**Pneumatic switchable magnet gripper: product brief**

**Who needs it and why**
- Press shops and sheet-metal cells whose robots pick steel blanks from one side.
- Suction cups fail on oily or perforated parts. Customers want a magnet gripper that compressed air switches on and off.

**Goals**
- Breakaway force of 727 N on 5 mm steel. At a safety factor of three this carries 24.7 kg.
- Shear force of 157 N at the gripping face.
- A held part stays held if the air fails.
- Switched off, a 100 g steel part falls away by itself.
- Grips within 53 ms of the air arriving.

**Supply and duty**
- Dry air, filtered to 40 microns, 10 bar at most. No electrical supply at the tool.
- Switches at 2.5 bar on thick steel and at 5.5 bar in free air.
- Normally switched on against the work, only now and then in free air.
- Oily, dusty surroundings; workpieces up to 70 °C.

**Size and mass**
- Fits within a 50 mm circle, so that several can stand close together.
- No more than 95 mm from robot face to gripping face.
- No more than 550 g, pipe adapter included.

**Must fit**
- Robot plate: one central M8 screw, which enters 12 mm at most, between two 6 mm dowels 29 mm apart.
- Two air hoses with R1/8 taper fittings.
- Pipe booms with a 3/8-18 NPT end, through a loose adapter packed with each gripper.

**Volume and cost**
- 1,500 a year.
- Works cost of €150 at most, with tooling written off over the first two years.
- Processes and suppliers are open.

The designer's answer:

**What the brief comes down to**

The pull of 727 N runs from the gripping face to the robot's M8 screw. The side load of 157 N acts at most 95 mm below that screw's face, which makes 14.9 N m there; at the 84.2 mm I arrive at, it is 13.2 N m. The grip must last without air or current, so the field comes from permanent magnets and air only switches it.

**Switching the field**

1. **Turn a magnet; don't lift it.** A piston that lifts a magnet off the work must beat roughly the holding force. At 2.5 bar that takes 727 / 0.25 = 2,900 mm², a 61 mm piston, which is wider than the 50 mm allowed. Instead I stack two discs, each magnetised across its diameter. With unlike poles stacked, the flux closes inside the housing. Half a turn of the upper disc stacks like poles, and the flux goes through the work.

2. **Magnets of unequal thickness.** The lower disc is 29.9 x 9.2 mm and glued in. The upper is 29.8 x 10.8 mm and runs in the same 30 mm bore. It is grooved and lies further from the work, so it needs the extra thickness to cancel the lower one. Grade N35H would miss the pull by 2%, so both are N38H, which also gives a margin against heat while like poles oppose each other.

3. **One-piece pole housing.** Two poles joined by non-magnetic spacers would leak less, but need brazing and a second boring. I turn one piece of S235 and mill flats 31.2 mm apart. Two 0.6 mm webs remain, which saturate. Each carries about 0.6 x 24.2 mm x 2 T = 29 µWb, a small part of the magnets' flux. The poles are 6 mm thick.

4. **Stroke of 183 degrees.** The last 3 degrees pass dead centre, so the magnets push the rotor against its stop.

**Half a turn from air inside a 50 mm circle**

5. **A single vane.** I estimate a peak magnet torque of 0.606 N m in free air, plus 0.055 N m of drag at the hub. A rack on an 8 mm pinion needs 661 / 4 = 165 N, so a 20 mm bore at 5.5 bar. Its 12.8 mm stroke, as much toothed length and two 6 mm pistons need 38 mm of cylinder before end caps. Its outer wall would lie where a 50 mm circle is only 38 mm wide. A double vane can't sweep half a turn.

6. **Chamber of 27 x 21.5 mm.** With an 11 mm vane hub and 2 mm corners, the area moment is 1,611 mm³. At 5.5 bar that gives 0.89 N m, or 0.73 N m after seal drag of 0.15 N m, against the 0.661 N m needed. A 25 mm chamber of that height falls short. For the same torque, a 22 mm chamber would need 36 mm of height, which makes the tool 99 mm tall.

7. **Stops that take the knock.** Two 4 mm hardened pins each carry two polyurethane buffers, which meet the blade 7 mm from the axis. I estimate a knock of 3.8 N m on steel at 10 bar, so 3,800 / 7 = 543 N on a pin. Supported at the chamber's faces, the pin bends at 272 x 4.25 / 6.28 = 184 MPa. A 1.3 mm throat behind each port slows the stroke to an estimated 36 ms.

8. **A moulded divider.** An acetal stator and cheek hang on the same pins and hold a nitrile loop between them. They need no screws through the chamber wall.

**Torque path to a brittle magnet**

9. **A floating hub.** The 420 stainless shaft, with a yield of 600 MPa, runs in two 6 x 13 x 3.5 ball bearings. Its tang, 5.8 mm across with 3.95 mm flats, sees about 200 MPa of shear in the knock, against some 350 MPa at yield. It enters a slot in a stainless 303 hub, which doesn't short the magnet. Two flat dogs, at right angles to the slot, enter the magnet's grooves. The magnet can float sideways without loading the shaft. The dogs press on it with about 13 MPa.

**Holding the stack together**

10. **The load bypasses the actuator.** Four M2.5 screws tie the housing to the intermediate ring, at 727 / 4 = 182 N each in a straight pull. Three M4 x 50 screws run from the cap through the actuator into that ring, at 242 N each. The actuator is clamped between them, and its own three M4 screws let it be leak-tested alone. At 10 bar the chamber pushes its halves apart with 745 mm² x 1 MPa = 745 N, or 248 N a screw.

11. **Aluminium rings and cap.** They weigh about 170 g in 6061. In steel they would add some 320 g and break the mass limit.

12. **Adapter in 7075.** Tightened to 8 N m, its M8 stud is clamped with about 5 kN. Its 6.2 mm relief then sees 166 MPa of tension plus torsion, too near 6061's yield of 276 MPa.

**Making 1,500 a year for €150**

- Housing, hub, rings, cap and adapter: turned from bar, then milled and drilled. Casting dies would cost more tooling and still leave every bore to machine.
- Shaft: turned from tempered bar, milled, then ground on the journals.
- Vane: milled from flat bar.
- Stator and cheek: injection moulded with 0.6 degrees of draft, because curved wings are slow to mill.
- Vane seal: moulded onto the pinned rotor. Stator seal: compression moulded. Both part beside the lip, so no flash lies on it.
- Discs and thrust washer: laser cut. Buffers: cut from tube.
- Bought: magnets, bearings, O-rings, pins and screws.

**Hoses**

The two G1/8 ports lie 60 degrees apart in the upper actuator ring. They are 8.5 mm deep in a 9.5 mm wall, because the longest taper fittings that the standard allows enter 7.4 mm. In a ring of 42 mm, like the others, the ports would be only 6.5 mm deep and those fittings would touch bottom, so this ring is 46 mm across. There are no cables.

**Assembly and service**

1. Press the first locating pin into the housing. Glue in the closure disc and the fixed magnet, with a jig to hold the poles toward the thick walls.
2. Add the greased slip disc, the turning magnet, then the hub with its washer and O-ring.
3. Fit the intermediate ring, its four screws and the second locating pin.
4. Aside, pin the vane to the shaft, mould on its seal and fit the shaft's O-rings.
5. Press pins and bearing into the lower ring. Add two buffers, the stator with its seal, the cheek and two more buffers.
6. Lower the rotor 1 mm beside the stator's seal, move it in and lower it the last 17 mm. Fit the body O-ring, close with the port ring, its bearing and three screws, and test for leaks.
7. Lower the actuator so that its tang enters the hub. Add stop disc, cap and cap screws.
8. For service, three cap screws free the actuator whole.

**Check against the brief**

- Breakaway 727 N, payload 24.7 kg: not shown; my estimate passes by 1 N. N35H would give 714 N, and N38H has some 4% more remanence. If the poles, which are near saturation, pass on only a quarter of that, the pull is 714 x 1.01² = 728 N, which carries 24.7 kg. The housing needs thicker poles, for which the 50 mm circle has room, and then a pull test.
- Shear 157 N: to be tested on dry steel; it needs a friction of 0.22. On oiled steel, at about 0.12, it is missed: 728 x 0.12 = 87 N. The pole face needs a thin coating of hard carbide grains that bite through the oil, to be tested for grip, marks on the sheet and lost pull, of which there is hardly any to spare.
- Hold without air: to be tested under vibration. The magnets' push is small so near dead centre, and seal drag helps.
- Release of 100 g: to be tested; I estimate 0.65 N left, against 1 N of weight.
- 53 ms: to be tested; estimated 36 ms.
- 2.5 and 5.5 bar: to be tested; I work out 1.7 and 5.1 bar. Seal friction above about 0.22 would use up the free-air reserve, and call for a taller chamber.
- 10 bar: 248 N on an M4 screw's 8.78 mm² is 28 MPa, against at least 210 MPa of yield in A2. The tightening torque, which must clamp harder than 248 N, is still to be set; leak tightness to be tested.
- 50 mm circle: met by the gripper, 46 mm across the wider port ring; the customer's hose fittings stand out beyond it, so the spacing on that side must be agreed with the buyer.
- 95 mm height: met, 84.2 mm on the robot plate; on a boom the adapter makes it 101.2 mm, and the buyer must say whether the limit holds there. If so, the stack must lose 6.2 mm.
- 550 g: met, 480 g.
- 70 °C: missed if the magnets get that hot. They lose some 6% of remanence, and by the same quarter the pull falls to 728 x 0.985² = 706 N, which the thicker poles must make up. Oil and dust: to be tested.
- M8 and dowels: met; the screw enters 12 mm at most and a stop disc lies 12.2 mm down, between dowel holes 2 x 14.5 = 29 mm apart. Pull and side load ask 727 + 13,200 / 21 = 1,356 N of the screw, against 5 kN of clamp at 8 N m.
- R1/8 fittings: met on paper. The longest the standard allows enter 7.4 mm, which leaves 8.5 - 7.4 = 1.1 mm for the countersunk mouth and the thread's tolerance, to be tried with the longest fittings.
- 3/8 NPT boom: met, with 11.5 mm of thread for a pipe that enters 10.3 mm.
- No electrical supply: met.
- €150: not costed; quotes, with the moulds spread over 3,000 grippers, must show it. Bar work, the one-piece housing and only four moulds serve it.

Two weak spots remain. Switching on in free air gives the buffers up to an estimated 0.32 J and takes the tang to some 0.92 of yield, before any notch or fatigue. It must stay occasional, and narrower throats, for which 53 - 36 = 17 ms are free, or a harder shaft must ease it before release. Thin sheet also holds less: I estimate 200 N on 1 mm. The payload is therefore rated by thickness, on a card packed with each gripper: 24.7 kg on 5 mm and 200 / 3 / 9.81 = 6.8 kg on 1 mm. Pull tests must confirm both and give the steps between.

The model that follows doesn't yet have the thicker poles, the pole face's coating, or the narrower throats or harder shaft. These must be in it before release, and the payload ratings tested, because a part that slips or falls can hurt someone.

design.py (build123d, millimetres) builds the pieces and their assembly, and ends with product, the parts list, where each made piece names the folder of its shop programs. Its other words: bodies: what moves as one, the first standing still; joins: how the copies of a body hold; joints: a tree, each at 0 in the pose drawn; stops: copies that meet at the end of a range; order: each copy with the way it comes from, and how far; show: about six seconds of the product at work; stands: false if it is held, hung or bolted down; mounted: what a wall, door or bench holds; beside: lies by the product; part_of: the larger machine; in_place: wound, tied or threaded where it sits; carries: the load of its use; yearly: how many are made in a year; spec: the ratings, loads, sizes and flows of such a product; drives: what moves each axis; tools: tool points with their payload.

FILE: design.py
"""Pneumatic switchable magnet gripper, 30 mm class, with its loose pipe adapter.

A single-vane air actuator turns the upper of two diametrically magnetised discs through 183 degrees."""
import math

from build123d import *


# The stack, from the pole face up
BODY_D = 42
POLE_H, MID_H, LOWER_H, PORT_H, CAP_H = 24.2, 17, 13.5, 15.5, 14
Z_MID = POLE_H
Z_LOWER = Z_MID + MID_H
Z_PORT = Z_LOWER + LOWER_H
Z_CAP = Z_PORT + PORT_H
Z_TOP = Z_CAP + CAP_H
STROKE = 183  # 3 degrees past dead centre, so that the magnets can't turn themselves back

# Edges and fits
EDGE, LEAD = 0.2, 0.3  # broken edge, lead-in
SEAL_LEAD, SHORT_LEAD = (0.35, 1), (0.3, 0.6)  # lead-ins for O-rings of 1.5 and 1 cord: across, along
PILOT_PLAY = 0.04  # off the diameter of each spigot
FLOAT = 0.1  # play of what must not be clamped
DRILL_POINT = 140
REAM_STOCK, REAM_ROOM = 0.15, 0.6  # a reamed hole is drilled so much smaller and deeper
PRESS, SLIP = -0.02, 0.02  # reamers under and over a pin's size
SEAT_GRIP, JOURNAL_PLAY = 0.01, 0.01  # bearing seats M7; journals g5, which slide in the inner rings
PITCH = {2.5: 0.45, 4: 0.7, 8: 1.25}
TAP_DRILL = {2.5: 2.05, 4: 3.3, 8: 6.8}
CLEAR_DRILL = {2.5: 2.9, 4: 4.3}

# Pole housing and magnets
POLE_FLATS = 31.2  # leaves two webs of 0.6, which saturate and so part the poles
MAGNET_BORE = 30
FIXED_D, TURNING_D = MAGNET_BORE - 0.1, MAGNET_BORE - 0.2  # glued, running
FIXED_H, TURNING_H = 9.2, 10.8  # the upper one is grooved and further from the work, so it is thicker to cancel the lower
LIP_D, LIP_H = 28.8, 0.5
DISC_D, DISC_T = 29.7, 0.5  # closure disc and slip disc
END_FLOAT = 0.4  # above the thrust washer; outlasts the tolerances of magnets, discs and glue
Z_FIXED = LIP_H + DISC_T
Z_SLIP = Z_FIXED + FIXED_H
Z_TURNING = Z_SLIP + DISC_T
Z_HUB = Z_TURNING + TURNING_H

# Drive hub: its slot floats along y on the shaft, and the magnet floats along x on its dogs
FLANGE_D, FLANGE_H = 27.6, 4
HUB_BORE, HUB_D, HUB_H = 14, 13.8, 11.5
HUB_RING, HUB_GROOVE_D, HUB_GROOVE_W, HUB_GROOVE_Z = (11, 1.5), 11.4, 2, 8  # O-ring 11 x 1.5
DOG_W, DOG_H, DOG_BORE, DOG_ROOT_R, DRIVE_PLAY = 3, 5, 22.5, 0.2, 0.1  # flat flanks, which spread the load on the brittle magnet
SLOT_W, SLOT_L, SLOT_DEPTH = 4, 8, 7.5
WASHER_D, WASHER_BORE, WASHER_T = 27, 14.4, 1

# Intermediate ring
ROOM_D, MID_SPIGOT_H = 28.2, 1.3
ROOM_H = Z_HUB + FLANGE_H + WASHER_T + END_FLOAT - Z_MID
HUB_BORE_H = Z_HUB + HUB_H + END_FLOAT + 0.3 - Z_MID
INNER_CIRCLE_R = 17.5  # housing screws and locating pins
HOUSING_SCREW, HOUSING_ANGLES = (2.5, 16), (60, 120, 240, 300)
HOUSING_CBORE = (5, 6)
POLE_THREAD = (6, 7.5)  # tapped, drilled
LOCATING_PIN, POLE_PIN_ANGLE, ACTUATOR_PIN_ANGLE = (2.5, 8), 90, 180
PIN_SEAT, PIN_SOCKET = 4, 4.5  # depth where it is pressed in, and where it slips in

# Actuator rings: a register centres them and the stator pins clock them. They close face to face at the chamber's wall,
# whose edges are only deburred, so that no gap or groove leads round the seals.
CHAMBER_D, FLOOR_Z, CEILING_Z = 27, 0.5, 8.5  # floor in the lower ring, ceiling in the port ring
CHAMBER_H = LOWER_H - FLOOR_Z + CEILING_Z
Z_CHAMBER = Z_LOWER + FLOOR_Z + CHAMBER_H / 2
CORNER_R = 2  # of the chamber; the seals' corners follow it, and lead them into the bore at under 30 degrees
REGISTER_D, REGISTER_H = 38, 2
SEAM = 0.05  # between the rims, which leaves the screws' whole pull to the faces inside the register
BODY_RING, GLAND_D, GLAND_W, GLAND_H = (29, 1), 30.8, 1.3, 0.8  # O-ring 29 x 1 in a face groove
BEARING_BORE, BEARING_D, BEARING_W = 6, 13, 3.5  # 618/6, greased, with clearance C3 for its pressed outer ring
SEAT_D, JOURNAL_D = BEARING_D - SEAT_GRIP, BEARING_BORE - JOURNAL_PLAY
INNER_RING_D, OUTER_RING_BORE = 8.2, 8.6
RELIEF_D, RELIEF_H = 11, 0.4  # keeps each shoulder off the inner ring
SHAFT_HOLE_D, SEAT_DEPTH = 8.2, 3.5  # from the chamber to a bearing
LOWER_BOSS_D, LOWER_BOSS_H = 28, SEAT_DEPTH + BEARING_W - FLOOR_Z  # holds the bearing and the stator pins
STOP_DISC_D, STOP_DISC_T, STOP_DISC_GAP = 16, 1.5, 0.3  # clear of the upper bearing
UPPER_BOSS_D, UPPER_BOSS_H = 19, STOP_DISC_GAP + STOP_DISC_T

# Air ports: G1/8, ISO 228, threaded in full form into a relief. The rim has no spot face, so they take
# R1/8 taper fittings, ISO 7-1, with sealant; the longest go in 4.9 by hand and 2.5 more with the spanner.
PORT_THREAD, PORT_PITCH, PORT_DRILL, PORT_MOUTH = 9.728, 0.907, 8.8, 10.6
PORT_A, PORT_B = -60, -120  # A switches on, B switches off
PORT_RING_D = 46  # wider than the other rings, to give the ports their depth
PORT_Z, PORT_DEPTH = 6.6, 8.5
PORT_RELIEF = (10, 1.3)  # across, wide
AIR_HOLE_D, AIR_HOLE_OFFSET = 2, 2
AIR_HOLE_DEPTH = PORT_DEPTH + 0.5
THROAT_D, THROAT_DEPTH = 1.3, (PORT_RING_D - CHAMBER_D) / 2 + 1  # slows the stroke to about 36 ms, which the buffers bear

# Screws round the rim
SCREW_CIRCLE_R, CAP_SCREW_ANGLE, ACTUATOR_SCREW_ANGLE = 18, -90, -30
CAP_SCREW, ACTUATOR_SCREW = (4, 50), (4, 20)  # lengths
SMALL_HEAD = (5.5, 4, 2.5)  # across, high, key
HEADS = {2.5: (4.5, 2.5, 2), 4: (7, 4, 3)}  # ISO 4762
KNURLS, KNURL_W, KNURL_DEPTH = 36, 0.45, 0.05
MID_THREAD, LOWER_THREAD = (12.2, 14.3), 8.5  # tapped, drilled; tapped
NOTCH_W, NOTCH_H = 7.2, 4.3
LEG_W, LEG_H = 7.1, 4
HEAD_SLOT_W, HEAD_SLOT_H = 7.5, 4

# Robot side: M8, for a screw that enters 12 at most, between two 6 H7 dowel holes
MOUNT_THREAD, MOUNT_MOUTH = 8, 9
DOWEL_D, DOWEL_R, DOWEL_ANGLE, DOWEL_EDGE = 6, 14.5, -60, 0.1
DOWEL_DEPTH = 9

# Shaft and vane, about the middle of the chamber
SHAFT_D, SHAFT_PLAY = 8, 0.02
BEARING_Z = CHAMBER_H / 2 + SEAT_DEPTH
SHOULDER_Z = BEARING_Z - FLOAT / 2
SHAFT_TOP = BEARING_Z + BEARING_W - LEAD
SHAFT_RING, SHAFT_GROOVE_W, SHAFT_GROOVE_Z = (6.5, 1), 1.3, CHAMBER_H / 2 + 1.75  # O-ring 6.5 x 1
TANG_W, TANG_L, TANG_GRIP = SLOT_W - 0.05, 7.5, 6.5
TANG_D, TANG_RAMP = 5.8, 0.5  # passes freely through the lower bearing
SHAFT_TIP = Z_HUB + HUB_H - TANG_GRIP - Z_CHAMBER
COLLAR_D, COLLAR_H = 9, 1
CROSS_HOLE_LEAD = 0.4  # deep enough to run all round on the curved shaft
CENTRE_D, CENTRE_ANGLE = 2, 60  # centre holes for turning and grinding
CENTRE_DEPTH = CENTRE_D / 2 / math.tan(math.radians(CENTRE_ANGLE / 2))
VANE_HUB_D, BLADE_T, VANE_ROOT_R, VANE_GAP = 11, 6, 3.5, 1.25
VANE_H = CHAMBER_H - 2 * VANE_GAP
VANE_TIP, VANE_CORNER = CHAMBER_D / 2 - VANE_GAP, 0.5
VANE_PIN, VANE_PIN_ZS = (2.5, 14), (4, -4)
SQUEEZE = 0.2  # the vane seal stands so far past the faces that it seals
VANE_SEAL_W, LIP_W, LIP_RISE = 4, 0.3, 0.6  # one narrow lip

# Stator, its cheek, its seal and the buffers, about the middle of the chamber
STATOR_PIN, STATOR_PIN_END, STATOR_PIN_PLAY = (4, 32), (0.17, 0.63), 0.1  # ISO 8734
STATOR_PIN_SEAT, STATOR_PIN_SOCKET = 5.5, 5.6  # pressed down to a flat floor in the lower ring; slips into the port ring
STATOR_PIN_SLIP, FLOOR_ROOM = 0.03, 0.5  # the reamer stops so far short of the floor
STOP_X = 7  # where a buffer meets the blade
BUFFER_D, BUFFER_H = 7, 7
WING_T, WING_H, EYE_D = 3, 6, 6.2  # air passes on both sides of each wing and its eye
CHEEK_T, CHEEK_CORNER, POST_GROOVE_W = 3, 1.1, 2.2
POST_GAP, POST_PLAY = 0.25, 0.05  # to hub, floor, ceiling and buffers; to the wall, which each cheek leans on
LOOP_SEAT, LOOP_GRIP, LOOP_T = 2, 0.15, 1.6  # from the core to the sealed face; tight on the core; thick
LOOP_SQUEEZE, LOOP_EDGE = 0.25, 0.5
GATE_RELIEF = (0.4, 2)  # in the cheek, for the gate's scar on the end of the core: deep, wide
DRAFT = 0.6
STOPS = [Pos(STOP_X, -(BLADE_T + BUFFER_D) / 2), Rot(0, 0, STROKE) * Pos(STOP_X, (BLADE_T + BUFFER_D) / 2)]

# Adapter: a 3/8-18 NPT socket, ASME B1.20.1, on an M8 stud that is tightened to 8 N m
ADAPTER_D, ADAPTER_H, ADAPTER_FLATS, ADAPTER_EDGE, STUD_L = 25, 17, 21, 0.5, 10
STUD_TIP = 0.8
STUD_RELIEF = (6.2, 2)
SOCKET_THREAD, SOCKET_CORE = 16.95, 14.95  # roots and crests at the face, about the standard's pitch diameter E1 of 15.93
SOCKET_PITCH, SOCKET_TAPER, SOCKET_MOUTH = 1.411, 1 / 16, 18
SOCKET_DEPTH, SOCKET_RELIEF = 13.5, (16.8, 2)  # leaves 11.5 of thread; a pipe goes in 6.1 by hand and 10.3 with the wrench
ADAPTER_AT, ADAPTER_TURN = (51, 22), -15

UP = (Align.CENTER, Align.CENTER, Align.MIN)
DOWN = (Align.CENTER, Align.CENTER, Align.MAX)
UNDERSIDE = Rot(180, 0, 0)


def polar(r, angle):
    return r * math.cos(math.radians(angle)), r * math.sin(math.radians(angle))


def thirds(first):
    return [polar(SCREW_CIRCLE_R, first + 120 * k) for k in range(3)]


CAP_SCREWS, ACTUATOR_SCREWS = thirds(CAP_SCREW_ANGLE), thirds(ACTUATOR_SCREW_ANGLE)
HOUSING_SCREWS = [polar(INNER_CIRCLE_R, a) for a in HOUSING_ANGLES]
POLE_PIN, ACTUATOR_PIN = polar(INNER_CIRCLE_R, POLE_PIN_ANGLE), polar(INNER_CIRCLE_R, ACTUATOR_PIN_ANGLE)
DOWELS = [polar(DOWEL_R, DOWEL_ANGLE), polar(-DOWEL_R, DOWEL_ANGLE)]
STATOR_PINS = [(stop.position.X, stop.position.Y) for stop in STOPS]
PORTS = {PORT_A: -AIR_HOLE_OFFSET, PORT_B: AIR_HOLE_OFFSET}  # both air holes lie toward the stator's post


def contour(side, *corners):
    """(r, z) points of a turned outside (side 1) or bore (-1), bottom to top. A corner is (diameter, z),
    then its chamfer if it has one: one size, or across and along."""
    ends = [(corners[0][0] - side, corners[0][1]), *corners, (corners[-1][0] - side, corners[-1][1])]
    points = []
    for before, (d, z, *size), after in zip(ends, corners, ends[2:]):
        if not size:
            points.append((d / 2, z))
            continue
        for other in (before, after):
            if other[1] == z:
                points.append((d / 2 + math.copysign(size[0], other[0] - d), z))
            else:
                points.append((d / 2, z + math.copysign(size[-1], other[1] - z)))
    return points


def turned(outside, bore=None):
    """The half section between an outside and its bore, to be revolved about z."""
    bore = bore or [(0, outside[0][1]), (0, outside[-1][1])]
    with BuildSketch(Plane.XZ) as section:
        Polygon(*outside, *reversed(bore), align=None)
    return section.sketch


def rim_slots(width, first, count=3):
    """Round-ended slots that run from the screw circle out through the rim."""
    with BuildSketch() as slots:
        with PolarLocations(SCREW_CIRCLE_R + width / 2, count, first):
            SlotCenterToCenter(width, width)
    return slots.sketch


def at(points, z, facing=Location()):
    return Locations(*[Pos(x, y, z) * facing for x, y in points])


def countersink(mouth):
    Cone(0, mouth / 2, mouth / 2, align=DOWN, mode=Mode.SUBTRACT)


def drilled(d, depth, point=True):
    Cylinder(d / 2, depth, align=DOWN, mode=Mode.SUBTRACT)
    if point:
        with Locations((0, 0, -depth)):
            Cone(0, d / 2, d / 2 / math.tan(math.radians(DRILL_POINT / 2)), align=DOWN, mode=Mode.SUBTRACT)


def tapped(d, depth, drill_depth):
    drilled(TAP_DRILL[d], drill_depth)
    drilled(d, depth, point=False)
    countersink(d + 2 * EDGE)


def reamed(d, fit, depth, lead=LEAD, room=REAM_ROOM, point=True):
    drilled(d - REAM_STOCK, depth + room, point)
    drilled(d + fit, depth, point=False)
    with Locations((0, 0, EDGE)):
        countersink(d + 2 * (lead + EDGE))


def grooved(d, width, z):
    """A groove round the outside, with its floor on the diameter d and its middle at z."""
    with BuildSketch(Plane.XZ) as section:
        with Locations((d / 2, z)):
            Rectangle(d / 2, width, align=(Align.MIN, Align.CENTER))
    return section.sketch


def circles(part, d, z):
    return part.edges().filter_by(GeomType.CIRCLE).filter_by(lambda e: math.isclose(2 * e.radius, d) and math.isclose(e.arc_center.Z, z))


POLE_OUTSIDE = contour(1, (BODY_D, 0, EDGE), (BODY_D, POLE_H, EDGE))
POLE_BORE = contour(-1, (LIP_D, 0), (LIP_D, LIP_H), (MAGNET_BORE, LIP_H), (MAGNET_BORE, POLE_H, LEAD))


def make_pole_housing():
    """Two poles in one piece; north is toward -y."""
    with BuildPart() as housing:
        revolve(turned(POLE_OUTSIDE, POLE_BORE), Axis.Z)
        Box(POLE_FLATS, 2 * BODY_D, POLE_H, align=UP, mode=Mode.INTERSECT)
        with at(HOUSING_SCREWS, POLE_H):
            tapped(HOUSING_SCREW[0], *POLE_THREAD)
        with at([POLE_PIN], POLE_H):
            reamed(LOCATING_PIN[0], PRESS, PIN_SEAT)
    return housing.part


def make_closure_disc():
    # Non-magnetic floor under the fixed magnet
    with BuildPart() as disc:
        with BuildSketch():
            Circle(DISC_D / 2)
        extrude(amount=DISC_T)
    return disc.part


def make_slip_disc():
    # The turning magnet runs on it
    with BuildPart() as disc:
        with BuildSketch():
            Circle(DISC_D / 2)
        extrude(amount=DISC_T)
    return disc.part


def make_thrust_washer():
    # Holds hub and turning magnet down when the magnets repel
    with BuildPart() as washer:
        with BuildSketch():
            Circle(WASHER_D / 2)
            Circle(WASHER_BORE / 2, mode=Mode.SUBTRACT)
        extrude(amount=WASHER_T)
    return washer.part


def make_fixed_magnet():
    # Magnetised along y
    with BuildPart() as magnet:
        Cylinder(FIXED_D / 2, FIXED_H, align=UP)
        chamfer(magnet.edges().filter_by(GeomType.CIRCLE), LEAD)
    return magnet.part


def make_turning_magnet():
    # Magnetised along y, against the fixed magnet; its grooves lie on the boundary between its poles
    with BuildPart() as magnet:
        Cylinder(TURNING_D / 2, TURNING_H, align=UP)
        with BuildSketch():
            with PolarLocations(MAGNET_BORE / 2, 2):
                SlotCenterToCenter(MAGNET_BORE - DOG_BORE + DRIVE_PLAY, DOG_W + DRIVE_PLAY)
        extrude(amount=TURNING_H, mode=Mode.SUBTRACT)
        ends = magnet.faces().filter_by(Axis.Z)
        chamfer(ends.edges(), LEAD)
    return magnet.part


HUB_OUTSIDE = contour(1, (FLANGE_D, -DOG_H, EDGE), (FLANGE_D, FLANGE_H, LEAD), (HUB_D, FLANGE_H), (HUB_D, HUB_H, *SEAL_LEAD))


def make_drive_hub():
    # Floating coupling between shaft and magnet, with two dogs in the magnet's grooves
    with BuildPart() as hub:
        revolve(turned(HUB_OUTSIDE), Axis.Z)
        revolve(grooved(HUB_GROOVE_D, HUB_GROOVE_W, HUB_GROOVE_Z), Axis.Z, mode=Mode.SUBTRACT)
        drilled(DOG_BORE, DOG_H, point=False)
        with BuildSketch(Plane.YZ) as outline:
            Rectangle(2 * FLANGE_D, 2 * HUB_H, align=(Align.CENTER, Align.MIN))
            Rectangle(DOG_W, DOG_H, align=(Align.CENTER, Align.MAX))
            fillet(outline.vertices().filter_by(lambda v: abs(v.X) < DOG_W and v.Y > -EDGE), DOG_ROOT_R)
            chamfer(outline.vertices().group_by(Axis.Y)[0], LEAD)
        extrude(amount=FLANGE_D, both=True, mode=Mode.INTERSECT)
        with BuildSketch(Plane.XY.offset(HUB_H)):
            SlotOverall(SLOT_L, SLOT_W, rotation=90)
        extrude(amount=-SLOT_DEPTH, mode=Mode.SUBTRACT)
        chamfer(hub.faces().sort_by(Axis.Z)[-1].inner_wires()[0].edges(), LEAD)
    return hub.part


MID_RECESS_Z = MID_H - LOWER_BOSS_H - FLOAT
MID_OUTSIDE = contour(1, (MAGNET_BORE - PILOT_PLAY, -MID_SPIGOT_H, LEAD), (MAGNET_BORE - PILOT_PLAY, 0), (BODY_D, 0, EDGE), (BODY_D, MID_H, EDGE))
MID_BORE = contour(-1, (ROOM_D, -MID_SPIGOT_H, LEAD), (ROOM_D, ROOM_H), (HUB_BORE, ROOM_H, *SEAL_LEAD), (HUB_BORE, HUB_BORE_H),
                   (RELIEF_D, HUB_BORE_H), (RELIEF_D, MID_RECESS_Z), (LOWER_BOSS_D, MID_RECESS_Z), (LOWER_BOSS_D, MID_H, LEAD))


def make_intermediate_ring():
    """Closes the magnet chamber, and carries the load from the housing screws to the cap screws."""
    with BuildPart() as ring:
        revolve(turned(MID_OUTSIDE, MID_BORE), Axis.Z)
        with at(HOUSING_SCREWS, MID_H):
            drilled(CLEAR_DRILL[HOUSING_SCREW[0]], MID_H, point=False)
            drilled(*HOUSING_CBORE, point=False)
        with at(CAP_SCREWS, MID_H):
            tapped(CAP_SCREW[0], *MID_THREAD)
        with at([ACTUATOR_PIN], MID_H):
            reamed(LOCATING_PIN[0], PRESS, PIN_SEAT)
        with at([POLE_PIN], 0, UNDERSIDE):
            reamed(LOCATING_PIN[0], SLIP, PIN_SOCKET)
    return ring.part


LOWER_SEAT_Z, JOINT_Z, LOWER_TOP = FLOOR_Z - SEAT_DEPTH, LOWER_H - REGISTER_H, LOWER_H - SEAM
LOWER_OUTSIDE = contour(1, (LOWER_BOSS_D - PILOT_PLAY, -LOWER_BOSS_H, LEAD), (LOWER_BOSS_D - PILOT_PLAY, 0), (BODY_D, 0, EDGE), (BODY_D, LOWER_TOP, EDGE))
LOWER_BORE = contour(-1, (SEAT_D, -LOWER_BOSS_H, LEAD), (SEAT_D, LOWER_SEAT_Z), (RELIEF_D, LOWER_SEAT_Z), (RELIEF_D, LOWER_SEAT_Z + RELIEF_H),
                     (SHAFT_HOLE_D, LOWER_SEAT_Z + RELIEF_H), (SHAFT_HOLE_D, FLOOR_Z, *SHORT_LEAD), (CHAMBER_D, FLOOR_Z), (CHAMBER_D, JOINT_Z),
                     (REGISTER_D, JOINT_Z), (REGISTER_D, LOWER_TOP, LEAD))


def make_lower_ring():
    """Lower half of the vane chamber."""
    with BuildPart() as ring:
        revolve(turned(LOWER_OUTSIDE, LOWER_BORE), Axis.Z)
        fillet(circles(ring, CHAMBER_D, FLOOR_Z), CORNER_R)
        with BuildSketch(Plane.XY.offset(JOINT_Z)):
            Circle(GLAND_D / 2)
            Circle(GLAND_D / 2 - GLAND_W, mode=Mode.SUBTRACT)
        extrude(amount=-GLAND_H, mode=Mode.SUBTRACT)
        with at(CAP_SCREWS, LOWER_H):
            drilled(CLEAR_DRILL[CAP_SCREW[0]], LOWER_H, point=False)
        with at(ACTUATOR_SCREWS, LOWER_H):
            drilled(CLEAR_DRILL[ACTUATOR_SCREW[0]], REGISTER_H + LEAD, point=False)
        with at(ACTUATOR_SCREWS, JOINT_Z):
            drilled(TAP_DRILL[ACTUATOR_SCREW[0]], JOINT_Z, point=False)
            drilled(ACTUATOR_SCREW[0], LOWER_THREAD, point=False)
        with at(STATOR_PINS, FLOOR_Z):
            reamed(STATOR_PIN[0], PRESS, STATOR_PIN_SEAT - FLOOR_ROOM, room=FLOOR_ROOM, point=False)
        with at([ACTUATOR_PIN], 0, UNDERSIDE):
            reamed(LOCATING_PIN[0], SLIP, PIN_SOCKET)
    return ring.part


UPPER_SEAT_Z, STOP_DISC_Z, PORT_TOP = CEILING_Z + SEAT_DEPTH, PORT_H + STOP_DISC_GAP, PORT_H + UPPER_BOSS_H
PORT_OUTSIDE = contour(1, (REGISTER_D - PILOT_PLAY, -REGISTER_H, LEAD), (REGISTER_D - PILOT_PLAY, 0), (PORT_RING_D, 0, EDGE), (PORT_RING_D, PORT_H, EDGE),
                       (UPPER_BOSS_D - PILOT_PLAY, PORT_H), (UPPER_BOSS_D - PILOT_PLAY, PORT_TOP, LEAD))
PORT_BORE = contour(-1, (CHAMBER_D, -REGISTER_H), (CHAMBER_D, CEILING_Z), (SHAFT_HOLE_D, CEILING_Z, *SHORT_LEAD), (SHAFT_HOLE_D, UPPER_SEAT_Z - RELIEF_H),
                    (RELIEF_D, UPPER_SEAT_Z - RELIEF_H), (RELIEF_D, UPPER_SEAT_Z), (SEAT_D, UPPER_SEAT_Z), (SEAT_D, STOP_DISC_Z, LEAD),
                    (STOP_DISC_D + 3 * FLOAT, STOP_DISC_Z), (STOP_DISC_D + 3 * FLOAT, PORT_TOP, LEAD))


def port_mouth(angle):
    """Where a port meets the rim: z points out of it, and y runs anticlockwise round the ring."""
    return Rot(0, 0, angle) * Pos(PORT_RING_D / 2, 0, PORT_Z) * Rot(0, 90, 0)


def make_port_ring():
    """Upper half of the vane chamber, with both air ports."""
    with BuildPart() as ring:
        revolve(turned(PORT_OUTSIDE, PORT_BORE), Axis.Z)
        fillet(circles(ring, CHAMBER_D, CEILING_Z), CORNER_R)
        extrude(Pos(0, 0, PORT_H) * rim_slots(NOTCH_W, CAP_SCREW_ANGLE, 6), -NOTCH_H, mode=Mode.SUBTRACT)
        with at(CAP_SCREWS + ACTUATOR_SCREWS, PORT_H):
            drilled(CLEAR_DRILL[CAP_SCREW[0]], PORT_H + REGISTER_H, point=False)
        with at(STATOR_PINS, CEILING_Z, UNDERSIDE):
            reamed(STATOR_PIN[0], STATOR_PIN_SLIP, STATOR_PIN_SOCKET - FLOOR_ROOM, room=FLOOR_ROOM, point=False)
        for angle, offset in PORTS.items():
            with Locations(port_mouth(angle)):
                drilled(PORT_THREAD, PORT_DEPTH, point=False)
                countersink(PORT_MOUTH)
                with Locations((0, 0, -PORT_DEPTH)):
                    Cylinder(PORT_RELIEF[0] / 2, PORT_RELIEF[1], align=UP, mode=Mode.SUBTRACT)
                with Locations((0, offset)):
                    drilled(AIR_HOLE_D, AIR_HOLE_DEPTH)
                    drilled(THROAT_D, THROAT_DEPTH, point=False)
    return ring.part


def make_stop_disc():
    # Floor of the mounting thread: it rests on the port ring, and keeps too long a screw and its threadlocker off the rotor
    with BuildPart() as disc:
        with BuildSketch():
            Circle(STOP_DISC_D / 2)
        extrude(amount=STOP_DISC_T)
    return disc.part


CAP_RECESS_H = UPPER_BOSS_H + FLOAT
CAP_OUTSIDE = contour(1, (BODY_D, -LEG_H, EDGE), (BODY_D, CAP_H, LEAD))
CAP_BORE = contour(-1, (UPPER_BOSS_D, 0, LEAD), (UPPER_BOSS_D, CAP_RECESS_H), (MOUNT_THREAD, CAP_RECESS_H), (MOUNT_THREAD, CAP_H, (MOUNT_MOUTH - MOUNT_THREAD) / 2))


def make_mounting_cap():
    """The face toward the robot; its three legs key it to the port ring."""
    with BuildPart() as cap:
        revolve(turned(CAP_OUTSIDE), Axis.Z)
        with BuildSketch():
            Circle(BODY_D)
            add(rim_slots(LEG_W, CAP_SCREW_ANGLE), mode=Mode.SUBTRACT)
        extrude(amount=-LEG_H, mode=Mode.SUBTRACT)
        revolve(turned(CAP_BORE), Axis.Z, mode=Mode.SUBTRACT)
        extrude(Pos(0, 0, CAP_H) * rim_slots(HEAD_SLOT_W, CAP_SCREW_ANGLE), -HEAD_SLOT_H, mode=Mode.SUBTRACT)
        slot_rims = cap.edges().group_by(Axis.Z)[-1].filter_by(lambda e: e.geom_type == GeomType.LINE or e.radius < MOUNT_THREAD / 2)
        chamfer(slot_rims, EDGE)
        with at(CAP_SCREWS, CAP_H):
            drilled(CLEAR_DRILL[CAP_SCREW[0]], CAP_H + LEG_H, point=False)
        with at(DOWELS, CAP_H):
            reamed(DOWEL_D, 0, DOWEL_DEPTH, DOWEL_EDGE)
    return cap.part


COLLAR_Z = VANE_H / 2 - COLLAR_H
SHAFT_OUTSIDE = contour(1, (TANG_D, SHAFT_TIP, LEAD), (TANG_D, SHAFT_TIP + TANG_L), (JOURNAL_D, SHAFT_TIP + TANG_L + TANG_RAMP),
                        (JOURNAL_D, -SHOULDER_Z), (SHAFT_D - SHAFT_PLAY, -SHOULDER_Z, *SHORT_LEAD),
                        (SHAFT_D - SHAFT_PLAY, COLLAR_Z), (COLLAR_D - FLOAT, COLLAR_Z), (COLLAR_D - FLOAT, VANE_H / 2), (SHAFT_D - SHAFT_PLAY, VANE_H / 2),
                        (SHAFT_D - SHAFT_PLAY, SHOULDER_Z, *SHORT_LEAD), (JOURNAL_D, SHOULDER_Z), (JOURNAL_D, SHAFT_TOP, LEAD))


def across_pins(x):
    return Locations(*[Pos(x, 0, z) * Rot(0, 90, 0) for z in VANE_PIN_ZS])


def make_shaft():
    # Ground journals, two O-ring grooves, a collar for the vane and a tang for the hub
    with BuildPart() as shaft:
        revolve(turned(SHAFT_OUTSIDE), Axis.Z)
        for z in (-SHAFT_GROOVE_Z, SHAFT_GROOVE_Z):
            revolve(grooved(SHAFT_RING[0], SHAFT_GROOVE_W, z), Axis.Z, mode=Mode.SUBTRACT)
        with BuildSketch(Plane.XY.offset(SHAFT_TIP)):
            Rectangle(SHAFT_D, SHAFT_D)
            Rectangle(TANG_W, SHAFT_D, mode=Mode.SUBTRACT)
        extrude(amount=TANG_L, mode=Mode.SUBTRACT)
        with across_pins(SHAFT_D / 2):
            drilled(VANE_PIN[0] + PRESS, SHAFT_D, point=False)
            countersink(VANE_PIN[0] + 2 * CROSS_HOLE_LEAD)
        with Locations(Pos(0, 0, SHAFT_TOP), Pos(0, 0, SHAFT_TIP) * UNDERSIDE):
            Cone(0, CENTRE_D / 2, CENTRE_DEPTH, align=DOWN, mode=Mode.SUBTRACT)
    return shaft.part


def vane_outline():
    with BuildSketch() as outline:
        Circle(VANE_HUB_D / 2)
        Rectangle(VANE_TIP, BLADE_T, align=(Align.MIN, Align.CENTER))
        fillet(outline.vertices().filter_by(lambda v: 0 < v.X < VANE_HUB_D / 2), VANE_ROOT_R)
    return outline.sketch


def vane_blank():
    with BuildPart() as blank:
        extrude(vane_outline(), VANE_H / 2, both=True)
        chamfer(blank.faces().sort_by(Axis.X)[-1].edges().filter_by(Axis.Y), VANE_CORNER)
    return blank.part


def make_vane():
    # Hub and blade; the stator's seal wipes the hub
    blank = vane_blank()
    with BuildPart() as vane:
        add(blank)
        with Locations((0, 0, VANE_H / 2)):
            drilled(SHAFT_D, VANE_H, point=False)
            drilled(COLLAR_D, COLLAR_H, point=False)
        with Locations((0, 0, COLLAR_Z)):
            countersink(SHAFT_D + 2 * LEAD)
        with across_pins(VANE_TIP):
            drilled(VANE_PIN[0] + PRESS, VANE_TIP, point=False)
            countersink(VANE_PIN[0] + 2 * LEAD)
    return vane.part


def make_vane_seal():
    # Moulded onto the rotor: one lip round the blade, which runs into a lip round each end of the hub
    reach, half, hub_r = CHAMBER_D / 2 + SQUEEZE, CHAMBER_H / 2 + SQUEEZE, VANE_HUB_D / 2
    root = half - LIP_RISE
    blank = vane_blank()
    with BuildPart() as seal:
        with BuildSketch(Plane.XZ):
            RectangleRounded(2 * reach, 2 * half, CORNER_R + SQUEEZE)
        extrude(amount=LIP_W / 2 + LIP_RISE, both=True)
        chamfer(seal.faces().filter_by(Axis.Y).edges(), LIP_RISE)
        with BuildSketch(Plane.XZ):
            RectangleRounded(2 * (reach - LIP_RISE), 2 * root, CORNER_R + SQUEEZE - LIP_RISE)
        extrude(amount=VANE_SEAL_W / 2, both=True)
        split(bisect_by=Plane.YZ)
        Cylinder(hub_r, 2 * half)
        with Locations(Pos(0, 0, root), UNDERSIDE * Pos(0, 0, root)):
            Cone(hub_r - LIP_W - LIP_RISE, hub_r - LIP_W, LIP_RISE, align=UP, mode=Mode.SUBTRACT)
        add(blank, mode=Mode.SUBTRACT)
        Cylinder((SHAFT_D - SHAFT_PLAY) / 2, 2 * half, mode=Mode.SUBTRACT)
    return seal.part


POST_INNER, POST_OUTER, POST_HALF = VANE_HUB_D / 2 + POST_GAP, CHAMBER_D / 2 - POST_PLAY, CHAMBER_H / 2 - POST_GAP
LOOP_INNER, LOOP_OUTER, LOOP_H = VANE_HUB_D / 2 + LOOP_SEAT, CHAMBER_D / 2 - LOOP_SEAT, CHAMBER_H - 2 * LOOP_SEAT
LOOP_R = (LOOP_INNER + LOOP_OUTER) / 2


def winged_cheek(pin):
    """The upper half of one side of the post, with the wing and the eye that hang it on its stator pin."""
    side, wing_r, eye_angle = math.copysign(1, pin[0]), math.hypot(*pin), math.degrees(math.atan2(pin[1], pin[0]))
    root_angle = side * math.degrees(math.asin((POST_GROOVE_W + CHEEK_T) / 2 / wing_r)) - 90
    with BuildPart() as cheek:
        with BuildSketch():
            with Locations((side * (POST_GROOVE_W + CHEEK_T) / 2, -POST_INNER)):
                Rectangle(CHEEK_T, POST_OUTER, align=(Align.CENTER, Align.MAX))
            Circle(POST_OUTER, mode=Mode.INTERSECT)
            with Locations(pin):
                Circle(BUFFER_D / 2 + POST_GAP, mode=Mode.SUBTRACT)
        extrude(amount=POST_HALF, taper=DRAFT)
        chamfer(cheek.edges().group_by(Axis.Z)[-1].sort_by(Axis.Y)[0], CHEEK_CORNER)
        with BuildSketch(Plane.XZ.rotated((0, 0, min(eye_angle, root_angle)))):
            with Locations((wing_r, 0)):
                Trapezoid(WING_T, WING_H / 2, 90 - DRAFT, align=(Align.CENTER, Align.MIN))
        revolve(axis=Axis.Z, revolution_arc=abs(eye_angle - root_angle))
        with BuildSketch():
            with Locations(pin):
                Circle(EYE_D / 2)
        extrude(amount=WING_H / 2, taper=DRAFT)
        with at([pin], WING_H / 2):
            drilled(STATOR_PIN[0] + STATOR_PIN_PLAY, WING_H / 2, point=False)
            countersink(STATOR_PIN[0] + 2 * LEAD)
    return cheek.part


def make_stator():
    # The post that divides the chamber: its right cheek, and the core that the seal is pushed onto from the left
    cheek = winged_cheek(STATOR_PINS[0])
    with BuildPart() as stator:
        with BuildSketch():
            with Locations((-POST_GROOVE_W / 2, -LOOP_R)):
                Rectangle(POST_GROOVE_W + CHEEK_T / 2, LOOP_OUTER - LOOP_INNER, align=(Align.MIN, Align.CENTER))
        extrude(amount=LOOP_H / 2, taper=DRAFT)
        chamfer(stator.faces().sort_by(Axis.X)[0].edges().sort_by(Axis.Z)[1:], LEAD)
        add(cheek)
        mirror(about=Plane.XY)
    return stator.part


def make_stator_cheek():
    # Closes the seal's groove from the left; its pin, the wall and the end of the core hold it
    half = winged_cheek(STATOR_PINS[1])
    with BuildPart() as cheek:
        add(half)
        with BuildSketch():
            with Locations((-POST_GROOVE_W / 2, -LOOP_R)):
                Rectangle(2 * GATE_RELIEF[0], GATE_RELIEF[1])
        extrude(amount=POST_HALF, taper=-DRAFT, mode=Mode.SUBTRACT)
        mirror(about=Plane.XY)
    return cheek.part


def make_stator_seal():
    # A loop round the core that seals on hub, floor, wall and ceiling
    rim = 2 * (LOOP_SEAT + LOOP_SQUEEZE)
    with BuildPart() as seal:
        Box(LOOP_OUTER - LOOP_INNER + rim, LOOP_H + rim, LOOP_T)
        fillet(seal.edges().filter_by(Axis.Z).group_by(Axis.X)[0], CORNER_R + LOOP_SQUEEZE)
        chamfer(seal.faces().filter_by(Axis.Z).edges(), LOOP_EDGE)
        Box(LOOP_OUTER - LOOP_INNER - 2 * LOOP_GRIP, LOOP_H - 2 * LOOP_GRIP, LOOP_T, mode=Mode.SUBTRACT)
    return seal.part


def make_buffer():
    # A sleeve of polyurethane, 50 Shore D, on a stator pin; two of them stop the vane at each end
    with BuildPart() as buffer:
        with BuildSketch():
            Circle(BUFFER_D / 2)
            Circle(STATOR_PIN[0] / 2, mode=Mode.SUBTRACT)
        extrude(amount=BUFFER_H)
    return buffer.part


ADAPTER_TOP = STUD_L + ADAPTER_H
ADAPTER_OUTSIDE = contour(1, (MOUNT_THREAD, 0, STUD_TIP), (MOUNT_THREAD, STUD_L), (ADAPTER_D, STUD_L, ADAPTER_EDGE), (ADAPTER_D, ADAPTER_TOP, ADAPTER_EDGE))


def make_adapter():
    """Hangs the gripper from a pipe boom, in place of a suction cup."""
    with BuildPart() as adapter:
        revolve(turned(ADAPTER_OUTSIDE), Axis.Z)
        revolve(grooved(*STUD_RELIEF, STUD_L - STUD_RELIEF[1] / 2), Axis.Z, mode=Mode.SUBTRACT)
        with Locations((0, 0, ADAPTER_TOP)):
            Cone((SOCKET_THREAD - SOCKET_TAPER * SOCKET_DEPTH) / 2, SOCKET_THREAD / 2, SOCKET_DEPTH, align=DOWN, mode=Mode.SUBTRACT)
            countersink(SOCKET_MOUTH)
            with Locations((0, 0, -SOCKET_DEPTH)):
                Cylinder(SOCKET_RELIEF[0] / 2, SOCKET_RELIEF[1], align=UP, mode=Mode.SUBTRACT)
        Box(ADAPTER_FLATS, 2 * ADAPTER_D, ADAPTER_TOP, align=UP, mode=Mode.INTERSECT)
    return adapter.part


def make_screw(d, length, head, knurled=False):
    across, high, key = head
    with BuildPart() as screw:
        revolve(turned(contour(1, (d, -length, 0.12 * d), (d, 0), (across, 0), (across, high, 0.1 * high))), Axis.Z)
        with BuildSketch(Plane.XY.offset(high)):
            RegularPolygon(key / 2, 6, major_radius=False)
        extrude(amount=-0.55 * high, mode=Mode.SUBTRACT)
        with Locations((0, 0, high)):
            countersink(1.25 * key)
        if knurled:
            with BuildSketch(Plane.XY.offset(0.15 * high)):
                with PolarLocations(across / 2, KNURLS):
                    Polygon((-KNURL_DEPTH, 0), (KNURL_DEPTH, -KNURL_W), (KNURL_DEPTH, KNURL_W), align=None)
            extrude(amount=high, mode=Mode.SUBTRACT)
    return screw.part


def make_pin(d, length, end=None):
    end = end or (d / 10,)
    with BuildPart() as pin:
        revolve(turned(contour(1, (d, 0, *end), (d, length, *end))), Axis.Z)
    return pin.part


def make_o_ring(bore, cord):
    with BuildPart() as ring:
        Torus((bore + cord) / 2, cord / 2)
    return ring.part


def make_inner_ring():
    with BuildPart() as ring:
        Cylinder(INNER_RING_D / 2, BEARING_W, align=UP)
        Hole(BEARING_BORE / 2)
        chamfer(ring.edges().filter_by(GeomType.CIRCLE).group_by(SortBy.RADIUS)[0], EDGE)
    return ring.part


def make_outer_ring():
    with BuildPart() as ring:
        Cylinder(BEARING_D / 2, BEARING_W, align=UP)
        chamfer(ring.edges().filter_by(GeomType.CIRCLE), EDGE)
        Hole(OUTER_RING_BORE / 2)
    return ring.part

BEARING_ZS = (Z_CHAMBER - BEARING_Z - BEARING_W, Z_CHAMBER + BEARING_Z)
BUFFER_ZS = (Z_CHAMBER - WING_H / 2 - BUFFER_H, Z_CHAMBER + WING_H / 2)
LOCATING_PINS = [(*POLE_PIN, Z_MID), (*ACTUATOR_PIN, Z_LOWER)]

if __name__ == "__main__":
    cap_screw = make_screw(*CAP_SCREW, HEADS[CAP_SCREW[0]], knurled=True)
    actuator_screw = make_screw(*ACTUATOR_SCREW, SMALL_HEAD)
    housing_screw = make_screw(*HOUSING_SCREW, HEADS[HOUSING_SCREW[0]])
    locating_pin, vane_pin, stator_pin = make_pin(*LOCATING_PIN), make_pin(*VANE_PIN), make_pin(*STATOR_PIN, STATOR_PIN_END)
    inner_ring, outer_ring, shaft_ring, buffer = make_inner_ring(), make_outer_ring(), make_o_ring(*SHAFT_RING), make_buffer()
    assembly = Compound(children=[
        Location((0, 0, 0)) * make_pole_housing(),  # Pole housing-1
        Location((0, 0, LIP_H)) * make_closure_disc(),  # Closure disc-1
        Location((0, 0, Z_FIXED)) * make_fixed_magnet(),  # Fixed magnet-1
        Location((0, 0, Z_SLIP)) * make_slip_disc(),  # Slip disc-1
        Location((0, 0, Z_TURNING)) * make_turning_magnet(),  # Turning magnet-1
        Location((0, 0, Z_HUB)) * make_drive_hub(),  # Drive hub-1
        Location((0, 0, Z_HUB + FLANGE_H)) * make_thrust_washer(),  # Thrust washer-1
        Location((0, 0, Z_HUB + HUB_GROOVE_Z)) * make_o_ring(*HUB_RING),  # Hub O-ring-1
        Location((0, 0, Z_MID)) * make_intermediate_ring(),  # Intermediate ring-1
        *[Location((x, y, Z_LOWER - HOUSING_CBORE[1])) * housing_screw for x, y in HOUSING_SCREWS],  # Housing screw
        *[Location((x, y, z - PIN_SEAT)) * locating_pin for x, y, z in LOCATING_PINS],  # Locating pin
        Location((0, 0, Z_LOWER)) * make_lower_ring(),  # Lower ring-1
        Location((0, 0, Z_PORT)) * make_port_ring(),  # Port ring-1
        Location((0, 0, Z_LOWER + JOINT_Z - GLAND_H / 2)) * make_o_ring(*BODY_RING),  # Body O-ring-1
        *[Location((0, 0, Z_CHAMBER + z)) * shaft_ring for z in (-SHAFT_GROOVE_Z, SHAFT_GROOVE_Z)],  # Shaft O-ring
        *[Location((0, 0, z)) * outer_ring for z in BEARING_ZS],  # Bearing outer ring
        *[Location((0, 0, z)) * inner_ring for z in BEARING_ZS],  # Bearing inner ring
        Location((0, 0, Z_CHAMBER)) * make_shaft(),  # Shaft-1
        Location((0, 0, Z_CHAMBER)) * make_vane(),  # Vane-1
        *[Location((VANE_TIP, 0, Z_CHAMBER + z), (0, -90, 0)) * vane_pin for z in VANE_PIN_ZS],  # Vane pin
        Location((0, 0, Z_CHAMBER)) * make_vane_seal(),  # Vane seal-1
        Location((0, 0, Z_CHAMBER)) * make_stator(),  # Stator-1
        Location((0, 0, Z_CHAMBER)) * make_stator_cheek(),  # Stator cheek-1
        Location(Plane.YZ) * Location((-LOOP_R, Z_CHAMBER, 0)) * make_stator_seal(),  # Stator seal-1
        *[Location((x, y, Z_LOWER + FLOOR_Z - STATOR_PIN_SEAT)) * stator_pin for x, y in STATOR_PINS],  # Stator pin
        *[Location((x, y, z)) * buffer for z in BUFFER_ZS for x, y in STATOR_PINS],  # Buffer
        *[Location((x, y, Z_CAP - NOTCH_H)) * actuator_screw for x, y in ACTUATOR_SCREWS],  # Actuator screw
        Location((0, 0, Z_PORT + STOP_DISC_Z)) * make_stop_disc(),  # Stop disc-1
        Location((0, 0, Z_CAP)) * make_mounting_cap(),  # Mounting cap-1
        *[Location((x, y, Z_TOP - HEAD_SLOT_H)) * cap_screw for x, y in CAP_SCREWS],  # Cap screw
        Location((*ADAPTER_AT, 0), (0, 0, ADAPTER_TURN)) * make_adapter(),  # Adapter-1
    ])

# Ratings
SWITCHING_BAR, HIGHEST_BAR, ON_SECONDS = 5.5, 10, 0.053
BREAKAWAY_N, SHEAR_N, SAFETY = 727, 157, 3
CORNERS = (1 - math.pi / 4) * CORNER_R ** 2 * CHAMBER_D
VANE_MOMENT = CHAMBER_H * (CHAMBER_D ** 2 - VANE_HUB_D ** 2) / 8 - CORNERS  # mm3: torque for each MPa, and volume for each radian
MAGNET_TORQUE = 606  # N mm, at its highest 110 degrees into the stroke in free air; a tenth of it on 5 mm steel
SEAL_LOADS = {"vane lip": 480, "hub lips": 270, "stator seal": 140, "shaft O-rings": 130}  # N mm: pressing force x radius at 5.5 bar, estimated
FRICTION = 0.15  # of greased nitrile; 5.5 bar switches in free air up to 0.22
ACTUATOR_DRAG = FRICTION * sum(SEAL_LOADS.values())
HUB_DRAG = 55  # N mm of the hub's O-ring and the thrust washer, estimated
KNOCK = 3.8  # N m, as the buffers stop the rotor on steel at the highest pressure, estimated


def torque(bar):
    """N m at the shaft: 0.73 at 5.5 bar."""
    return round((VANE_MOMENT * bar / 10 - ACTUATOR_DRAG) / 1000, 2)


def in_port(angle):
    return [*polar(PORT_RING_D / 2 - 1, angle), Z_PORT + PORT_Z]


def at_blade(side):
    """In the chamber, before one face of the blade."""
    return [VANE_TIP - 1, side * (BLADE_T / 2 + THROAT_D), Z_CHAMBER]


def copies(name, count):
    return [f"{name}-{k + 1}" for k in range(count)]


ALUMINIUM, STAINLESS = "aluminium 6061-T6", "stainless steel 303"
STRONG_ALUMINIUM = "aluminium 7075-T6"
SHAFT_STEEL = "stainless steel 420"  # bar as sold quenched and tempered, 600 MPa yield
BLACK, PALE_GOLD, YELLOW = "#17171b anodised aluminium", "#f2c680 anodised aluminium", "#f6bf1c anodised aluminium"
A2 = {"material": "stainless steel 304", "finish": "stainless steel"}
NITRILE = {"material": "rubber NBR", "finish": "black rubber"}
NDFEB = {"material": "sintered NdFeB", "finish": "nickel"}
BEARING = {"bought": f"ball bearing 618/6 C3, {BEARING_BORE} x {BEARING_D} x {BEARING_W}", "material": "bearing steel 100Cr6", "finish": "steel"}
ABOVE, BELOW = [0, 0, 1], [0, 0, -1]

product = {
    "name": "Pneumatic switchable magnet gripper",
    "yearly": 1500,
    "pieces": {
        "Pole housing": {"folder": "pole_housing", "material": "mild steel S235", "finish": "blackened steel"},
        "Closure disc": {"folder": "closure_disc", "material": "stainless steel 304", "finish": "stainless steel"},
        "Slip disc": {"folder": "slip_disc", "material": "acetal (POM)", "finish": "white plastic"},
        "Thrust washer": {"folder": "thrust_washer", "material": "acetal (POM)", "finish": "white plastic"},
        "Drive hub": {"folder": "drive_hub", "material": STAINLESS, "finish": "stainless steel"},
        "Intermediate ring": {"folder": "intermediate_ring", "material": ALUMINIUM, "finish": YELLOW},
        "Lower ring": {"folder": "lower_ring", "material": ALUMINIUM, "finish": PALE_GOLD},
        "Port ring": {"folder": "port_ring", "material": ALUMINIUM, "finish": PALE_GOLD},
        "Shaft": {"folder": "shaft", "material": SHAFT_STEEL, "finish": "stainless steel"},
        "Vane": {"folder": "vane", "material": ALUMINIUM, "finish": "anodised aluminium"},
        "Vane seal": {"folder": "vane_seal", **NITRILE},
        "Stator": {"folder": "stator", "material": "acetal (POM)", "finish": "black plastic"},
        "Stator cheek": {"folder": "stator_cheek", "material": "acetal (POM)", "finish": "black plastic"},
        "Stator seal": {"folder": "stator_seal", **NITRILE},
        "Buffer": {"folder": "buffer", "material": "TPU", "finish": "#d9b25c plastic"},
        "Stop disc": {"folder": "stop_disc", "material": "stainless spring steel 301", "finish": "stainless steel"},
        "Mounting cap": {"folder": "mounting_cap", "material": ALUMINIUM, "finish": BLACK},
        "Adapter": {"folder": "adapter", "material": STRONG_ALUMINIUM, "finish": BLACK},
        # The magnet maker grinds both to order, within 0.05, and matches them as a pair
        "Fixed magnet": {"bought": f"NdFeB disc magnet N38H {FIXED_D:g} x {FIXED_H:g}, diametrically magnetised", "grams": 48, **NDFEB},
        "Turning magnet": {"bought": f"NdFeB disc magnet N38H {TURNING_D:g} x {TURNING_H:g} with two rim grooves, diametrically magnetised", "grams": 54, **NDFEB},
        "Bearing outer ring": {"grams": 1.4, **BEARING},
        "Bearing inner ring": {"grams": 0.6, **BEARING},
        "Shaft O-ring": {"bought": "ORING %gx%g" % SHAFT_RING, **NITRILE},
        "Body O-ring": {"bought": "ORING %gx%g" % BODY_RING, **NITRILE},
        "Hub O-ring": {"bought": "ORING %gx%g" % HUB_RING, **NITRILE},
        "Locating pin": {"bought": "ISO2338 %gx%g" % LOCATING_PIN, **A2},
        "Vane pin": {"bought": "ISO2338 %gx%g" % VANE_PIN, **A2},
        "Stator pin": {"bought": "hardened dowel pin ISO 8734 C1 %gx%g" % STATOR_PIN, "grams": 3.1, "material": "stainless steel 420", "finish": "stainless steel"},
        "Housing screw": {"bought": "ISO4762 M%gx%g" % HOUSING_SCREW, **A2},
        "Cap screw": {"bought": "ISO4762 M%gx%g" % CAP_SCREW, **A2},
        "Actuator screw": {"bought": "small-head socket cap screw M%gx%g" % ACTUATOR_SCREW, "grams": 2.4, **A2,
                           "threads": [{"male": True, "d": ACTUATOR_SCREW[0], "pitch": PITCH[ACTUATOR_SCREW[0]], "from": [0, 0, 0], "to": [0, 0, -ACTUATOR_SCREW[1]]}]},
    },
    "bodies": {
        "housing": ["Pole housing-1"],
        "rotor": ["Shaft-1", "Vane-1", *copies("Vane pin", 2), "Vane seal-1", *copies("Bearing inner ring", 2),
                  "Drive hub-1", "Turning magnet-1",
                  "Thrust washer-1", "Hub O-ring-1", *copies("Shaft O-ring", 2)],  # washer and O-rings may slip on either side
    },
    "joins": [
        ["Closure disc-1", "Pole housing-1", "glue"],
        ["Fixed magnet-1", "Pole housing-1", "glue"],
        ["Locating pin-1", "Pole housing-1", "press"],
        ["Locating pin-2", "Intermediate ring-1", "press"],
        *[[pin, piece, "press"] for pin in copies("Vane pin", 2) for piece in ("Vane-1", "Shaft-1")],
        *[[pin, "Lower ring-1", "press"] for pin in copies("Stator pin", 2)],
        ["Vane seal-1", "Vane-1", "overmould"],
        ["Bearing outer ring-1", "Lower ring-1", "press"],
        ["Bearing outer ring-2", "Port ring-1", "press"],
    ],
    "joints": [{"name": "switch", "type": "hinge", "on": "housing", "moves": "rotor", "at": [0, 0, Z_CHAMBER], "axis": [0, 0, 1], "range": [0, STROKE]}],
    # Each stop is a pair of buffers, which give about a degree under the air's push; the lower one is named
    "stops": [{"joint": "switch", "at": end, "between": ["Vane-1", buffer]} for end, buffer in zip((0, STROKE), copies("Buffer", 2))],
    # Supply: no electrics. Dry air, filtered to 40 microns, 10 bar at most, comes from the robot's two-coil 5/2 valve.
    # It is rated to switch at 2.5 bar on thick steel and at 5.5 bar in free air, and needs 1.7 and 5.1.
    # Port A leads along the stator's right wing to the vane and switches on; port B leads along the left wing and switches off.
    # With both ports vented, the seals' drag and the magnets keep the vane at the stop where it is.
    "drives": [{"joint": "switch", "by": ["Stator-1", "Vane-1"], "rated": torque(SWITCHING_BAR), "peak": torque(HIGHEST_BAR), "speed": round(STROKE / ON_SECONDS), "brake": False}],
    "tools": [{"on": "Pole housing-1", "at": [0, 0, 0], "payload_kg": round(BREAKAWAY_N / SAFETY / 9.81, 1)}],
    # Seals and running faces are greased, and every screw goes in with medium threadlocker.
    "order": [
        {"put": ["Pole housing-1"]},
        {"put": ["Locating pin-1"], "from": ABOVE, "travel": 10},
        {"put": ["Closure disc-1"], "from": ABOVE, "travel": 30},
        {"put": ["Fixed magnet-1"], "from": ABOVE, "travel": 30},  # a jig holds its poles toward the thick walls until the glue has set
        {"put": ["Slip disc-1"], "from": ABOVE, "travel": 20},
        {"put": ["Turning magnet-1"], "from": ABOVE, "travel": 20},
        {"group": "coupling", "steps": [
            {"put": ["Drive hub-1"]},
            {"put": ["Thrust washer-1"], "from": ABOVE, "travel": 15},
            {"put": ["Hub O-ring-1"], "from": ABOVE, "travel": 10}]},
        {"put": ["@coupling"], "from": ABOVE, "travel": 20},
        {"put": ["Intermediate ring-1"], "from": ABOVE, "travel": 20},
        {"put": copies("Housing screw", 4), "from": ABOVE, "travel": 25},
        {"put": ["Locating pin-2"], "from": ABOVE, "travel": 10},
        {"group": "vane rotor", "steps": [
            {"put": ["Vane-1"]},
            {"put": ["Shaft-1"], "from": ABOVE, "travel": 40},
            {"put": copies("Vane pin", 2), "from": [1, 0, 0], "travel": 20},
            {"put": ["Vane seal-1"], "in_place": "poured"},  # it is pressed and cured onto the rotor in its mould
            {"put": ["Shaft O-ring-1"], "from": BELOW, "travel": 18},  # a sleeve pushes each up the shoulder's lead-in and into its groove
            {"put": ["Shaft O-ring-2"], "from": ABOVE, "travel": 10}]},
        {"group": "divider", "steps": [
            {"put": ["Stator-1"]},
            {"put": ["Stator seal-1"], "from": [-1, 0, 0], "travel": 5}]},
        {"group": "upper half", "steps": [
            {"put": ["Port ring-1"]},
            {"put": ["Bearing outer ring-2", "Bearing inner ring-2"], "from": ABOVE, "travel": 10}]},  # both bearings are pressed by their outer rings
        {"group": "actuator", "steps": [
            {"put": ["Lower ring-1"]},
            {"put": copies("Stator pin", 2), "from": ABOVE, "travel": 20},
            {"put": ["Bearing outer ring-1", "Bearing inner ring-1"], "from": BELOW, "travel": 10},
            {"put": copies("Buffer", 2), "from": ABOVE, "travel": 30},
            {"put": ["@divider"], "from": ABOVE, "travel": 30},
            {"put": ["Stator cheek-1"], "from": ABOVE, "travel": 30},
            {"put": copies("Buffer", 4)[2:], "from": ABOVE, "travel": 15},
            {"put": ["@vane rotor"], "path": [[0, 0, 17], [0, 1, 0], [0, 0, 30]]},  # its hub comes down beside the stator's seal, and then moves in against it
            {"put": ["Body O-ring-1"], "from": ABOVE, "travel": 25},
            {"put": ["@upper half"], "from": ABOVE, "travel": 30},
            {"put": copies("Actuator screw", 3), "from": ABOVE, "travel": 30}]},
        {"put": ["@actuator"], "from": ABOVE, "travel": 20},
        {"put": ["Stop disc-1"], "from": ABOVE, "travel": 10},
        {"put": ["Mounting cap-1"], "from": ABOVE, "travel": 15},
        {"put": copies("Cap screw", 3), "from": ABOVE, "travel": 60},
        {"put": ["Adapter-1"], "from": ABOVE, "travel": 30},  # packed loose
    ],
    "show": [
        {"move": {"switch": STROKE}, "seconds": 1.5},  # air on port A: grip
        {"move": {"switch": STROKE}, "seconds": 0.8},  # hold, past dead centre
        {"move": {"switch": 0}, "seconds": 1.2},  # air on port B: release
        {"move": {"switch": STROKE}, "seconds": 1.3},
        {"move": {"switch": 0}, "seconds": 1.2},
    ],
    "part_of": "robot arm",
    "stands": False,
    "mounted": ["Mounting cap-1"],
    "beside": ["Adapter-1"],
    "carries": [{"on": ["Pole housing-1"], "newtons": BREAKAWAY_N}],  # the work hangs on the field under the pole face
    "spec": {
        "grams": 480,
        "size": [None, None, Z_TOP],
        "mates": [["Mounting cap-1", "M8"], ["Port ring-1", "G1/8"], ["Adapter-1", "M8"], ["Adapter-1", "3/8 NPT"]],
        "work": [{"drive": "switch", "by": "fluid", "out": "switch", "travel": STROKE, "newtons": MAGNET_TORQUE + HUB_DRAG, "rated": 1000 * torque(SWITCHING_BAR)}],
        "loads": [
            {"on": "Pole housing-1", "newtons": BREAKAWAY_N, "way": BELOW, "at": [0, 0, 0]},
            {"on": "Pole housing-1", "newtons": SHEAR_N, "way": [0, 1, 0], "at": [0, 0, 0]},
            {"joint": "switch", "newton_metres": KNOCK},
            {"in": "Port ring-1", "bar": HIGHEST_BAR},
            {"in": "Lower ring-1", "bar": HIGHEST_BAR},
        ],
        "flows": [{"of": "air", "bar": HIGHEST_BAR, "in": in_port(angle), "out": at_blade(side), "bore": THROAT_D} for angle, side in ((PORT_A, -1), (PORT_B, 1))],
    },
}
